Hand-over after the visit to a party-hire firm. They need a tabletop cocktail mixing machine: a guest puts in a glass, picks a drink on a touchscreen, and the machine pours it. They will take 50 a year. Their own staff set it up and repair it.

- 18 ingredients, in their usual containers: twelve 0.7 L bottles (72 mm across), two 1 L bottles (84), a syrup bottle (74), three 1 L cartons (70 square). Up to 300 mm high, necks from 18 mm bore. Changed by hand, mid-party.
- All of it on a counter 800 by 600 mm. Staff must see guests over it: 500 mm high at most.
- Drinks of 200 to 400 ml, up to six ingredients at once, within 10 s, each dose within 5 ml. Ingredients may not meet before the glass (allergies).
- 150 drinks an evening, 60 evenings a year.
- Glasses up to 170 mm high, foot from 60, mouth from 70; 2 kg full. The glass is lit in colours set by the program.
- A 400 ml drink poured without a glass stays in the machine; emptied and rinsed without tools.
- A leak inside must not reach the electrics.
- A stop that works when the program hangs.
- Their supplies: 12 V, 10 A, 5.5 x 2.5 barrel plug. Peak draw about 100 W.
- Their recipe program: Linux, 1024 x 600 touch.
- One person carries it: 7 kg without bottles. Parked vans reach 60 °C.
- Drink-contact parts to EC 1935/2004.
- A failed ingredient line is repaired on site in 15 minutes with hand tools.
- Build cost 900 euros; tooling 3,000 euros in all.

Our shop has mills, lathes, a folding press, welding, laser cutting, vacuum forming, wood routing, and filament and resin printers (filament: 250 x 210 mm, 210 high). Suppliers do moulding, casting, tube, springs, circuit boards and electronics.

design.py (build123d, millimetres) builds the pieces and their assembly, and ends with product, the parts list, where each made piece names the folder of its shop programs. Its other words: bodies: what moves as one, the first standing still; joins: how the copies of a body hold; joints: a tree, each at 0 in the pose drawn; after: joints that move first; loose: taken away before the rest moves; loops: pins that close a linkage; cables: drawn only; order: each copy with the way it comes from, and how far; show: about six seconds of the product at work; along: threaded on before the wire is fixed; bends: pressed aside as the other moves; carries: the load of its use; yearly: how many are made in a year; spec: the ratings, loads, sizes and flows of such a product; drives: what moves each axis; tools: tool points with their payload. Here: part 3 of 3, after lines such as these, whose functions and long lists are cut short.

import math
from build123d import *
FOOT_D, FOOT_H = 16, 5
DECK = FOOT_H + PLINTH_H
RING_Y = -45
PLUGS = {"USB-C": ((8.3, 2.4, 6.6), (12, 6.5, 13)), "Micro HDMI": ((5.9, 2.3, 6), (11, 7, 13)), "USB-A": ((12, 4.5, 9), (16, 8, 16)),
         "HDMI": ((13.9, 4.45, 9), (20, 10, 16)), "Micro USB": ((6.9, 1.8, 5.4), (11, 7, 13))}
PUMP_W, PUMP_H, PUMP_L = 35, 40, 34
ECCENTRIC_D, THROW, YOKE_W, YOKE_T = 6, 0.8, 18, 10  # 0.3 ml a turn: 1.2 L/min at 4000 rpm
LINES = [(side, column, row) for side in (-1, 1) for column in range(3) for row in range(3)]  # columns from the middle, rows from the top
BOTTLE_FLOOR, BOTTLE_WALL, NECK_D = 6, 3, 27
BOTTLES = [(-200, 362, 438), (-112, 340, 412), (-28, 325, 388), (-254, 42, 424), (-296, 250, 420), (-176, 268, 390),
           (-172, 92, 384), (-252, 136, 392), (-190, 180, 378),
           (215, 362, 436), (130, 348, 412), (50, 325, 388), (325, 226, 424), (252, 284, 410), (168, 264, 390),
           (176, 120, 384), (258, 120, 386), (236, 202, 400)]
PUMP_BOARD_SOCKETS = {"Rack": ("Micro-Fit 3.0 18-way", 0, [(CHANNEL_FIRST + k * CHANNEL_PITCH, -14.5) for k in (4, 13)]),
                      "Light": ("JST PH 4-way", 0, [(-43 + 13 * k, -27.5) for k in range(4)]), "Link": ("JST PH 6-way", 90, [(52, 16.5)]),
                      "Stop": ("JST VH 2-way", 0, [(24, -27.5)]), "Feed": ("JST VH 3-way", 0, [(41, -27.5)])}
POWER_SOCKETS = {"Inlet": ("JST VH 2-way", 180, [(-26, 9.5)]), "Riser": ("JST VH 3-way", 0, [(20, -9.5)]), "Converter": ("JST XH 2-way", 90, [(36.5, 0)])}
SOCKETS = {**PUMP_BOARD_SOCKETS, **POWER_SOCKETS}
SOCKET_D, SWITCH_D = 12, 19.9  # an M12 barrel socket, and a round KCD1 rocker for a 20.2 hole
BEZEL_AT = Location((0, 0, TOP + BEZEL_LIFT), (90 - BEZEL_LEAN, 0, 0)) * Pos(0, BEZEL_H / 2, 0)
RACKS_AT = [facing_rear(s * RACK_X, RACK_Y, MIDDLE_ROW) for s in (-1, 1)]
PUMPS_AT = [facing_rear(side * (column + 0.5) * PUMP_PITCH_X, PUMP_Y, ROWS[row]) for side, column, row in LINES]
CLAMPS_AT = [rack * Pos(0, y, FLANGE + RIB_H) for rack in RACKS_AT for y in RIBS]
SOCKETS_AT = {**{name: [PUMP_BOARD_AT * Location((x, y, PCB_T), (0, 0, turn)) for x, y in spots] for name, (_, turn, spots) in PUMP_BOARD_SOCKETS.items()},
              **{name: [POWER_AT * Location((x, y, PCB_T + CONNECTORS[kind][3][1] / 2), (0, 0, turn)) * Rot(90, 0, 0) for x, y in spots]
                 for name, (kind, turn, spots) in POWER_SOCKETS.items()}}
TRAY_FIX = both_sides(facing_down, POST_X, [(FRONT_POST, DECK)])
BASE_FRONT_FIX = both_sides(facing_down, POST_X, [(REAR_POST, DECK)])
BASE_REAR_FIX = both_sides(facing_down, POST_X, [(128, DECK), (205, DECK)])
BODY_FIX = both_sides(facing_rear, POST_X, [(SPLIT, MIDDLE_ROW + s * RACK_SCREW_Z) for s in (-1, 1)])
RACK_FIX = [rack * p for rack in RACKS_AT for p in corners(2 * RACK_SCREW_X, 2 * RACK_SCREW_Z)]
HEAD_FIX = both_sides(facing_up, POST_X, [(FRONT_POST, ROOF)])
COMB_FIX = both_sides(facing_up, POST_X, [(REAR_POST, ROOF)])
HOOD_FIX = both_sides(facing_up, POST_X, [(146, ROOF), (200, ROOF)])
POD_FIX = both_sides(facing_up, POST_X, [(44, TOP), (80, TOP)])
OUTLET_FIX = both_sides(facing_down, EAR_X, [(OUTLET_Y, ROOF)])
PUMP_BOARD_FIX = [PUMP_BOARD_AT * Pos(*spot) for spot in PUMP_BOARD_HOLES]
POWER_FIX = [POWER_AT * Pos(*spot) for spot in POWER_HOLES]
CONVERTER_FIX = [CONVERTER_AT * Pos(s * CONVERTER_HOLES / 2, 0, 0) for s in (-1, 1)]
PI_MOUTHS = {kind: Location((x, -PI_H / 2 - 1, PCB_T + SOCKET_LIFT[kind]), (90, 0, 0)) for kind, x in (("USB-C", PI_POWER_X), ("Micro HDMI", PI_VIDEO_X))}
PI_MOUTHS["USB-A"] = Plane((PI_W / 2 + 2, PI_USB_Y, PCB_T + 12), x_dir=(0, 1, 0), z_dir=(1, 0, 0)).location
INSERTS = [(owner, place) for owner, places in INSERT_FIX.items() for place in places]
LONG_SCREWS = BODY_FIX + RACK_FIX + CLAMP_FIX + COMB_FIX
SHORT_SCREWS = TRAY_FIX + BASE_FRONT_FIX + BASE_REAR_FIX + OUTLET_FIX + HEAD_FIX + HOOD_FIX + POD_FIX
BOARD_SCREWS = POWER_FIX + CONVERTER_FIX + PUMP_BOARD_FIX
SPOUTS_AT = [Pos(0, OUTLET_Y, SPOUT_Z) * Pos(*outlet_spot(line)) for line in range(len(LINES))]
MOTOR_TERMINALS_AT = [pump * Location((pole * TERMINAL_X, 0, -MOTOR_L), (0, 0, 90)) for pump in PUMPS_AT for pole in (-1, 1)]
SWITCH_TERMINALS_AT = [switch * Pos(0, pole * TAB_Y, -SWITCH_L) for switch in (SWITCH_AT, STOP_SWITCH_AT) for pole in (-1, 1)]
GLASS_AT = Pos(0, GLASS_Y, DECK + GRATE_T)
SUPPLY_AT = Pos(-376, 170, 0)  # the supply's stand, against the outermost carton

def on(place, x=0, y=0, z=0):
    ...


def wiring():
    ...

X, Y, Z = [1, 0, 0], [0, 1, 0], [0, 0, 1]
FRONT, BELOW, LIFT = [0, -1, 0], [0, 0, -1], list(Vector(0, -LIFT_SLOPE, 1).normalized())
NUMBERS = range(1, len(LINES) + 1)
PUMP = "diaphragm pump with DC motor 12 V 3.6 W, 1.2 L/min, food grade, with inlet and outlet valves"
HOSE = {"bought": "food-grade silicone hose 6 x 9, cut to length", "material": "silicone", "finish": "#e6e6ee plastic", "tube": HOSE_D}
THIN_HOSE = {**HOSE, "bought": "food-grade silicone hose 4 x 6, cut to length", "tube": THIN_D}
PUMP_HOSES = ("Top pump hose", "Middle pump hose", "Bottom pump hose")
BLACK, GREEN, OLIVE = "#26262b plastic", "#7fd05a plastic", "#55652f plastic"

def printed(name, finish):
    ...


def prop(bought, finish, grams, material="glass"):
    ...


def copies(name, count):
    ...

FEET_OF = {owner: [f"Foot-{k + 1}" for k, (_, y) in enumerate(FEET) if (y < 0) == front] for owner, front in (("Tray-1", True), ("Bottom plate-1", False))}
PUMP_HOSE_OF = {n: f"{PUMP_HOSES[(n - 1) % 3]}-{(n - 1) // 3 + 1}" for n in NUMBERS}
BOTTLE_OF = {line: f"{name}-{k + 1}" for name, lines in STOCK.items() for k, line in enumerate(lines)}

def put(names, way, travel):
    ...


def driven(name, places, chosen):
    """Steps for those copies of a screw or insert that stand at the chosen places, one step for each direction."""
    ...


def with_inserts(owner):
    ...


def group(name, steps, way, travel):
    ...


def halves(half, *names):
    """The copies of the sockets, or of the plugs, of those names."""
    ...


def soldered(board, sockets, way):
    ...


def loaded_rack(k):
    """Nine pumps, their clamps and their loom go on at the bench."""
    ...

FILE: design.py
def order():
    face, back = list(BEZEL_AT.z_axis.direction), list(-BEZEL_AT.z_axis.direction)
    steps = [*with_inserts("Base-1"), put("Tray-1", Z, 45), put(FEET_OF["Tray-1"], BELOW, 6),
             put(["Power socket-1", "Rocker switch-1"], Y, 25), put("Socket nut-1", FRONT, 20), put(copies("Switch terminal", 2), FRONT, 10)]
    steps += group("lower body", [*with_inserts("Lower body-1"), put(copies("Light strip", 2), Z, 190)], Z, 30)
    steps += [*driven("Short screw", SHORT_SCREWS, TRAY_FIX + BASE_FRONT_FIX), put(copies("Diffuser", 2), Z, 210), put("Bay pane-1", Z, 210)]
    steps += group("rear body", with_inserts("Rear body-1"), Z, 210)
    steps += driven("Short screw", SHORT_SCREWS, BASE_REAR_FIX) + driven("Long screw", LONG_SCREWS, BODY_FIX)
    steps += group("bottom", [{"put": ["Bottom plate-1"]}, put(FEET_OF["Bottom plate-1"], BELOW, 6), soldered("Power board", POWER_SOCKETS, Z), put("@Power board", Z, 20),
                              put("Converter-1", Z, 20), *driven("Board screw", BOARD_SCREWS, POWER_FIX + CONVERTER_FIX),
                              *[put(f"{name} plug-1", SOCKETS_AT[name][0].z_axis.direction, 12) for name in POWER_SOCKETS]], BELOW, 40)
    steps += [put(copies("Cover screw", 16)[12:], BELOW, 12)]
    for k in range(len(RACKS_AT)):
        steps += group(f"rack {k + 1}", loaded_rack(k), Y, 170)
    steps += driven("Long screw", LONG_SCREWS, RACK_FIX)
    # The loaded outlet goes into the head at the bench. The loose plugs from below are passed up through the cable ways as the head comes down.
    steps += group("head", [*with_inserts("Head-1"), {"put": copies("Lamp lens", 2), "path": [[0, 0, 15], [0, 150, 0]]},
                            {"put": copies("Down light", 2), "path": [[0, 0, 15], [0, 150, 0]]},
                            put("Outlet holder-1", BELOW, 25), *driven("Short screw", SHORT_SCREWS, OUTLET_FIX), put("Hose comb-1", Y, 15),
                            *[{"put": [f"Delivery hose {n}-1"], "in_place": "threaded"} for n in NUMBERS]], Z, 100)
    steps += driven("Short screw", SHORT_SCREWS, HEAD_FIX) + driven("Long screw", LONG_SCREWS, COMB_FIX)
    valves = copies("Check valve", len(LINES))
    steps += [put(valves[0::3], Y, 12), put(valves[1::3] + valves[2::3], BELOW, 12), *[{"put": [hose], "in_place": "threaded"} for hose in PUMP_HOSE_OF.values()]]
    steps += group("rear head", with_inserts("Rear head-1"), Z, 100) + driven("Short screw", SHORT_SCREWS, HOOD_FIX)
    steps += [put("Top lid-1", Z, 20), put(copies("Cover screw", 4), Z, 12)]
    steps += group("pod", [{"put": ["Screen pod-1"]}, put(copies("Bezel insert", 4), face, 10), put(copies("Computer insert", 4), FRONT, 10),
                           put("Computer-1", FRONT, 110), put(copies("Computer screw", 4), FRONT, 10), put(["Heat sink-1", "Header plug-1"], FRONT, 90),
                           soldered("Pump board", PUMP_BOARD_SOCKETS, FRONT), {"put": ["@Pump board"], "path": [[0, -30, 0], [0, -60, 60]]},
                           *driven("Board screw", BOARD_SCREWS, PUMP_BOARD_FIX), put("Rocker switch-2", X, 25), put(copies("Switch terminal", 4)[2:], [-1, 0, 0], 10),
                           put(halves("plug", "Link", "Stop"), FRONT, 15), {"put": ["Micro HDMI plug-1"], "path": [[0, 0, 8], [0, -90, 0]]},
                           {"put": ["USB-A plug-1"], "path": [[-11, 0, 0], [0, -90, 0]]}], Z, 20)
    # Every lead from the tower is plugged in here, in the open pod.
    steps += [*driven("Short screw", SHORT_SCREWS, POD_FIX), put(halves("plug", "Rack", "Light", "Feed"), FRONT, 15), {"put": ["USB-C plug-1"], "path": [[0, 0, 8], [0, -90, 0]]}]
    steps += group("screen", [{"put": ["Bezel-1"]}, put(copies("Screen insert", 4), back, 10), put("Screen gasket-1", back, 10), put("Touchscreen-1", back, 15),
                              put(copies("Screen screw", 4), back, 10), put(["HDMI plug-1", "Micro USB plug-1"], [-1, 0, 0], 40)], face, 30)
    steps += [put(copies("Cover screw", 12)[8:], face, 12)]
    steps += [put(list(BOTTLE_OF.values()), Z, 30), put("Supply stand-1", [-1, 0, 0], 30), put(copies("Dip tube", len(LINES)), Z, 340)]
    steps += [{"put": [f"Suction hose {n}-1"], "in_place": "threaded"} for n in NUMBERS]
    steps += [put("Service cover-1", Y, 10), put(copies("Cover screw", 8)[4:], Y, 12)]
    steps += [put("Drip pan-1", LIFT, 240), put("Grate-1", LIFT, 220), put("Glass-1", FRONT, 170)]
    return steps


def pouring(numbers, turns, seconds):
    return {"move": {f"pump {n}": 360 * turns for n in numbers}, "seconds": seconds, "steady": True}


def flow(line):
    return {"of": "water", "bar": 0.5, "in": [*BOTTLES[line][:2], BOTTLE_FLOOR + 10], "out": list(on(SPOUTS_AT[line], z=1)), "bore": 3}


product = {
    "name": "Cocktail mixing machine",
    "yearly": 50,
    "pieces": {
        **{k: v for name in ("Tray", "Drip pan", "Base", "Bottom plate", "Lower body", "Rear body", "Service cover", "Head", "Rear head", "Top lid", "Screen pod", "Supply stand")
           for k, v in printed(name, BLACK).items()},
        **printed("Grate", GREEN), **printed("Bezel", OLIVE), **printed("Pump rack", OLIVE), **printed("Pump clamp", OLIVE), **printed("Hose comb", OLIVE),
        **printed("Lamp lens", "clear"),
        **printed("Diffuser", "#7dffb4 plastic"),
        "Outlet holder": {"folder": "outlet_holder", "material": "resin", "finish": BLACK},
        "Bay pane": {"folder": "bay_pane", "material": "PET", "finish": "clear"},
        "Clamp pad": {"folder": "clamp_pad", "material": "foam", "finish": "black rubber"},  # closed-cell EPDM sponge
        "Screen gasket": {"folder": "screen_gasket", "material": "foam", "finish": "black rubber"},  # the same, self-adhesive
        "Motor seal": {"folder": "motor_seal", "material": "foam", "finish": "black rubber"},  # the same, self-adhesive
        "Dip tube": {"folder": "dip_tube", "material": "stainless steel 316", "finish": "stainless steel"},
        "Pump board": {"folder": "pump_board", "material": "FR4", "finish": "blue plastic"},
        "Power board": {"folder": "power_board", "material": "FR4", "finish": "green plastic"},
        "Pump motor": {"bought": PUMP, "material": "steel", "finish": "zinc steel", "grams": 38},
        "Pump rotor": {"bought": PUMP, "material": "steel", "finish": "copper", "grams": 19},
        "Pump head": {"bought": PUMP, "material": "PP", "finish": "#f0ead2 plastic", "grams": 22},
        "Pump yoke": {"bought": PUMP, "material": "acetal (POM)", "finish": "white plastic", "grams": 2},
        "Pump diaphragm": {"bought": PUMP, "material": "silicone", "finish": "black rubber", "grams": 1},
        **{f"Suction hose {n}": HOSE for n in NUMBERS}, **{name: HOSE for name in PUMP_HOSES}, **{f"Delivery hose {n}": THIN_HOSE for n in NUMBERS},
        "Suction hose 18": {**HOSE, "finish": "#4fc3f0 plastic"},
        "Check valve": {"bought": "in-line spring check valve with barbs for 6 and 4 mm hose, food grade, opens at 7 kPa", "material": "PP", "finish": "white plastic", "grams": 2},
        **{f"{name} socket": {"bought": f"{kind} {'right-angle' if name in POWER_SOCKETS else 'upright'} header", "material": "PA6 V0", "finish": "white plastic", "grams": 1}
           for name, (kind, *_) in SOCKETS.items()},
        **{f"{name} plug": {"bought": f"{kind} crimp plug", "material": "PA6 V0", "finish": "white plastic", "grams": 1} for name, (kind, *_) in SOCKETS.items()},
        "Motor terminal": {"bought": "insulated push-on crimp terminal 2.8", "finish": "red plastic", "grams": 0.4},
        "Switch terminal": {"bought": "insulated push-on crimp terminal 4.8", "finish": "blue plastic", "grams": 0.7},
        "Touchscreen": {"bought": "7-inch HDMI touchscreen 1024 x 600, 5 V 2.5 W", "finish": "#161b2b plastic", "grams": 230},
        "Computer": {"bought": "Raspberry Pi 4 single-board computer with memory card, 5 V 5 W", "finish": "green plastic", "grams": 47},
        "Heat sink": {"bought": "self-adhesive heat sink 14 x 14 x 7", "material": "aluminium 6063-T6", "finish": "aluminium", "grams": 2},
        "Header plug": {"bought": "polarised 40-way crimp plug, 2.54 pitch", "finish": "black plastic", "grams": 5},
        **{f"{kind} plug": {"bought": f"moulded {kind} plug of a ready-made lead", "finish": "black plastic", "grams": 4} for kind in PLUGS},
        "Converter": {"bought": "step-down converter 12 V to 5 V 5 A, potted", "finish": "black plastic", "grams": 45},
        "Power socket": {"bought": "DC panel socket 5.5 x 2.5, 12 V 10 A", "finish": "nickel", "grams": 8,
                         "threads": [{"male": True, "d": SOCKET_D, "pitch": 1, "from": [0, 0, 0], "to": [0, 0, -14]}]},
        "Socket nut": {"bought": "ISO4035 M12x1"},
        "Rocker switch": {"bought": "round snap-in rocker switch KCD1, 12 V 10 A", "material": "PA6", "finish": "red plastic", "grams": 4},
        "Light strip": {"bought": "self-adhesive LED strip WS2815, 12 V 1.8 W", "finish": "#40ff90 plastic", "grams": 4},
        "Down light": {"bought": "round LED module with three WS2815, 12 V 0.55 W", "finish": "#40ff90 plastic", "grams": 2},
        "Insert": {"bought": "INSERT M3x5"}, "Bezel insert": {"bought": "INSERT M3x4"},
        "Screen insert": {"bought": "INSERT M2.5x4"}, "Computer insert": {"bought": "INSERT M2.5x4"},
        "Long screw": {"bought": "ISO4762 M3x10", "finish": "stainless steel"},  # with a locking patch to DIN 267-28, as the pumps shake them
        "Short screw": {"bought": "ISO4762 M3x8", "finish": "stainless steel"},
        "Cover screw": {"bought": "ISO10642 M3x8", "finish": "blackened steel"},
        "Board screw": {"bought": "TAPPING 2.9x9.5"}, "Screen screw": {"bought": "ISO7045 M2.5x6"}, "Computer screw": {"bought": "ISO7045 M2.5x6"},
        "Foot": {"bought": f"FOOT {FOOT_D}x{FOOT_H}"},
        "Glass": prop("tumbler 0.5 L", "clear", 450),
        "Clear bottle": prop("bottle 0.7 L", "clear", 480), "Amber bottle": prop("bottle 0.7 L", "#d9a441 plastic", 480),
        "Green bottle": prop("bottle 0.7 L", "#3f7d3a plastic", 480), "Blue bottle": prop("bottle 0.7 L", "#6fb1dc plastic", 480),
        "Wide bottle": prop("bottle 1 L", "clear", 560), "White bottle": prop("bottle 1 L", "#e8e8ea plastic", 560), "Syrup bottle": prop("bottle 0.5 L", "#e2593a plastic", 350),
        "Juice carton": prop("juice carton 1 L", "#27463f paint", 35, "card"),
    },
    "bodies": {"frame": ["Base-1"], "glass": ["Glass-1"], "grate": ["Grate-1"], "pan": ["Drip pan-1"], "stand": ["Supply stand-1"],
               **{f"rotor {n}": [f"Pump rotor-{n}"] for n in NUMBERS}, **{f"yoke {n}": [f"Pump yoke-{n}"] for n in NUMBERS}},

    "joins": [
        # The knurled inserts are melted in, not pressed cold
        *[[f"Insert-{k + 1}", owner, "press"] for k, (owner, _) in enumerate(INSERTS)],
        *[[c, "Screen pod-1", "press"] for c in copies("Bezel insert", 4) + copies("Computer insert", 4)],
        *[[c, "Bezel-1", "press"] for c in copies("Screen insert", 4)],
        # Feet, pads, seals, gasket, strips and heat sink stick by their own adhesive. A strip slides in with its backing folded back, which is then pulled out.
        *[[c, owner, "glue"] for owner, feet in FEET_OF.items() for c in feet], ["Heat sink-1", "Computer-1", "glue"], ["Screen gasket-1", "Bezel-1", "glue"],
        *[[f"Clamp pad-{k}", f"Pump clamp-{k}", "glue"] for k in range(1, len(CLAMPS_AT) + 1)],
        *[[f"Motor seal-{n}", f"Pump rack-{(n - 1) // 9 + 1}", "glue"] for n in NUMBERS],
        *[join for k in (1, 2) for join in ([f"Light strip-{k}", "Lower body-1", "glue"], [f"Lamp lens-{k}", "Head-1", "glue"],
                                            [f"Down light-{k}", f"Lamp lens-{k}", "glue"])],
        # A hose is stretched over its barb or tube and grips it; on the tube and in the holder it is drawn at its free size
        *[join for n in NUMBERS for join in ([PUMP_HOSE_OF[n], f"Pump head-{n}", "press"], [PUMP_HOSE_OF[n], f"Check valve-{n}", "press"],
                                             [f"Delivery hose {n}-1", f"Check valve-{n}", "press"], [f"Delivery hose {n}-1", "Outlet holder-1", "press"],
                                             [f"Suction hose {n}-1", f"Pump head-{n}", "press"], [f"Dip tube-{n}", f"Suction hose {n}-1", "press"])],
        *[[f"Dip tube-{line + 1}", name, "rests"] for line, name in BOTTLE_OF.items()],
        # Plugs are held by their sockets' springs
        *[[f"{kind} plug-1", "Computer-1" if kind in PI_MOUTHS else "Touchscreen-1", "press"] for kind in PLUGS], ["Header plug-1", "Computer-1", "press"],
        *[[plug, socket, "press"] for plug, socket in zip(halves("plug", *SOCKETS), halves("socket", *SOCKETS))],
        *[[c, f"Pump motor-{k // 2 + 1}", "press"] for k, c in enumerate(copies("Motor terminal", len(MOTOR_TERMINALS_AT)))],
        *[[c, f"Rocker switch-{k // 2 + 1}", "press"] for k, c in enumerate(copies("Switch terminal", len(SWITCH_TERMINALS_AT)))],
        *[[c, board, "solder"] for board, sockets in (("Pump board-1", PUMP_BOARD_SOCKETS), ("Power board-1", POWER_SOCKETS)) for c in halves("socket", *sockets)],
        ["Rocker switch-1", "Base-1", "snap"], ["Rocker switch-2", "Screen pod-1", "snap"],
    ],
    "joints": [
        # Glass, grate, pan and the supply's stand have no guides: they only stand there, and each slide is the way a hand takes one out
        {"name": "stand", "type": "slide", "on": "frame", "moves": "stand", "at": list(SUPPLY_AT.position), "axis": [-1, 0, 0], "range": [0, 50], "loose": True},
        {"name": "glass", "type": "slide", "on": "frame", "moves": "glass", "at": list(GLASS_AT.position), "axis": FRONT, "range": [0, 240], "loose": True},
        {"name": "grate", "type": "slide", "on": "frame", "moves": "grate", "at": [0, RING_Y, DECK], "axis": LIFT, "range": [0, 150],
         "loose": True, "after": {"glass": 240}},
        {"name": "pan", "type": "slide", "on": "frame", "moves": "pan", "at": [0, RING_Y, DECK], "axis": LIFT, "range": [0, 100],
         "loose": True, "after": {"glass": 240, "grate": 150}},
        *[{"name": f"pump {n}", "type": "hinge", "on": "frame", "moves": f"rotor {n}", "at": list(p.position), "axis": Y} for n, p in zip(NUMBERS, PUMPS_AT)],
        *[{"name": f"yoke {n}", "type": "slide", "on": "frame", "moves": f"yoke {n}", "at": list(on(p, z=PUMP_L / 2)), "axis": Z, "range": [-THROW, THROW]}
          for n, p in zip(NUMBERS, PUMPS_AT)],
    ],
    "loops": [{"between": [f"yoke {n}", f"rotor {n}"], "type": "slot", "at": list(on(p, THROW, 0, PUMP_L / 2)), "axis": Y, "along": X} for n, p in zip(NUMBERS, PUMPS_AT)],
    "bends": [[f"Pump diaphragm-{n}", f"Pump yoke-{n}"] for n in NUMBERS],
    # 3.6 W in and 70% out at 4000 rpm: 6 mN m
    "drives": [{"joint": f"pump {n}", "by": [f"Pump motor-{n}", f"Pump rotor-{n}"], "rated": 0.006, "peak": 0.025, "speed": 24000, "brake": False} for n in NUMBERS],
    "tools": [{"on": "Grate-1", "at": list(GLASS_AT.position), "payload_kg": 2}],
    "carries": [{"on": ["Grate-1"], "newtons": 20}],
    # 12 V, 10 A from an outside supply: socket, rear rocker (on and off), power board. Its resettable fuse holds 5 A and is sure to trip at 8.5 A,
    # under the 10 A of supply, socket, rockers, VH plugs and 16 AWG leads; behind it, transistors shut out a reversed supply or one over 14 V.
    # The program runs six pumps at most: 3 A in all, and 8.4 A for some hundredths of a second even if the six start together.
    #   Pump board: two 16 AWG wires. The rocker beside the screen is the stop: it cuts every drive, and leaves the computer on.
    #   Pumps 1 to 18: a pair of 22 AWG wires each in its rack's loom, 0.3 A running and 1.2 A at stall, through its own pins (5 A),
    #     transistor (5 A) and fuse (holds 0.5 A, trips at 1 A). A watchdog turns all off 0.3 s after the program stops writing to the board.
    #   Two light strips and two down lights: 0.4 A, a four-core lead each (12 V, 5 V data, backup data on ground, ground); the fuse trips at 1.5 A, the plugs bear 2.
    #   Converter: a two-core lead, 0.8 A; its fuse trips at 3 A, which its plug bears.
    # 5 V, 5 A from the converter: the computer by USB-C (1 A); the touchscreen by USB from the computer (0.5 A).
    # 3.3 V pins of the computer: one six-core link to the pump board (data, clock, latch, the lights' data, the stop's state, ground); no other plug has six poles.
    "cables": wiring(),
    "order": order(),
    "show": [{"light": True, "seconds": 0.5}, pouring(NUMBERS[0::3], 4, 1.2), pouring(NUMBERS[1::3], 4, 1.2), pouring(NUMBERS[2::3], 4, 1.2),
             {"move": {"glass": 90}, "seconds": 1.5}],
    "spec": {"size": [None, None, 440], "grams": 6000, "volts": 12, "watts": 100, "flows": [flow(0), flow(17)]},
}
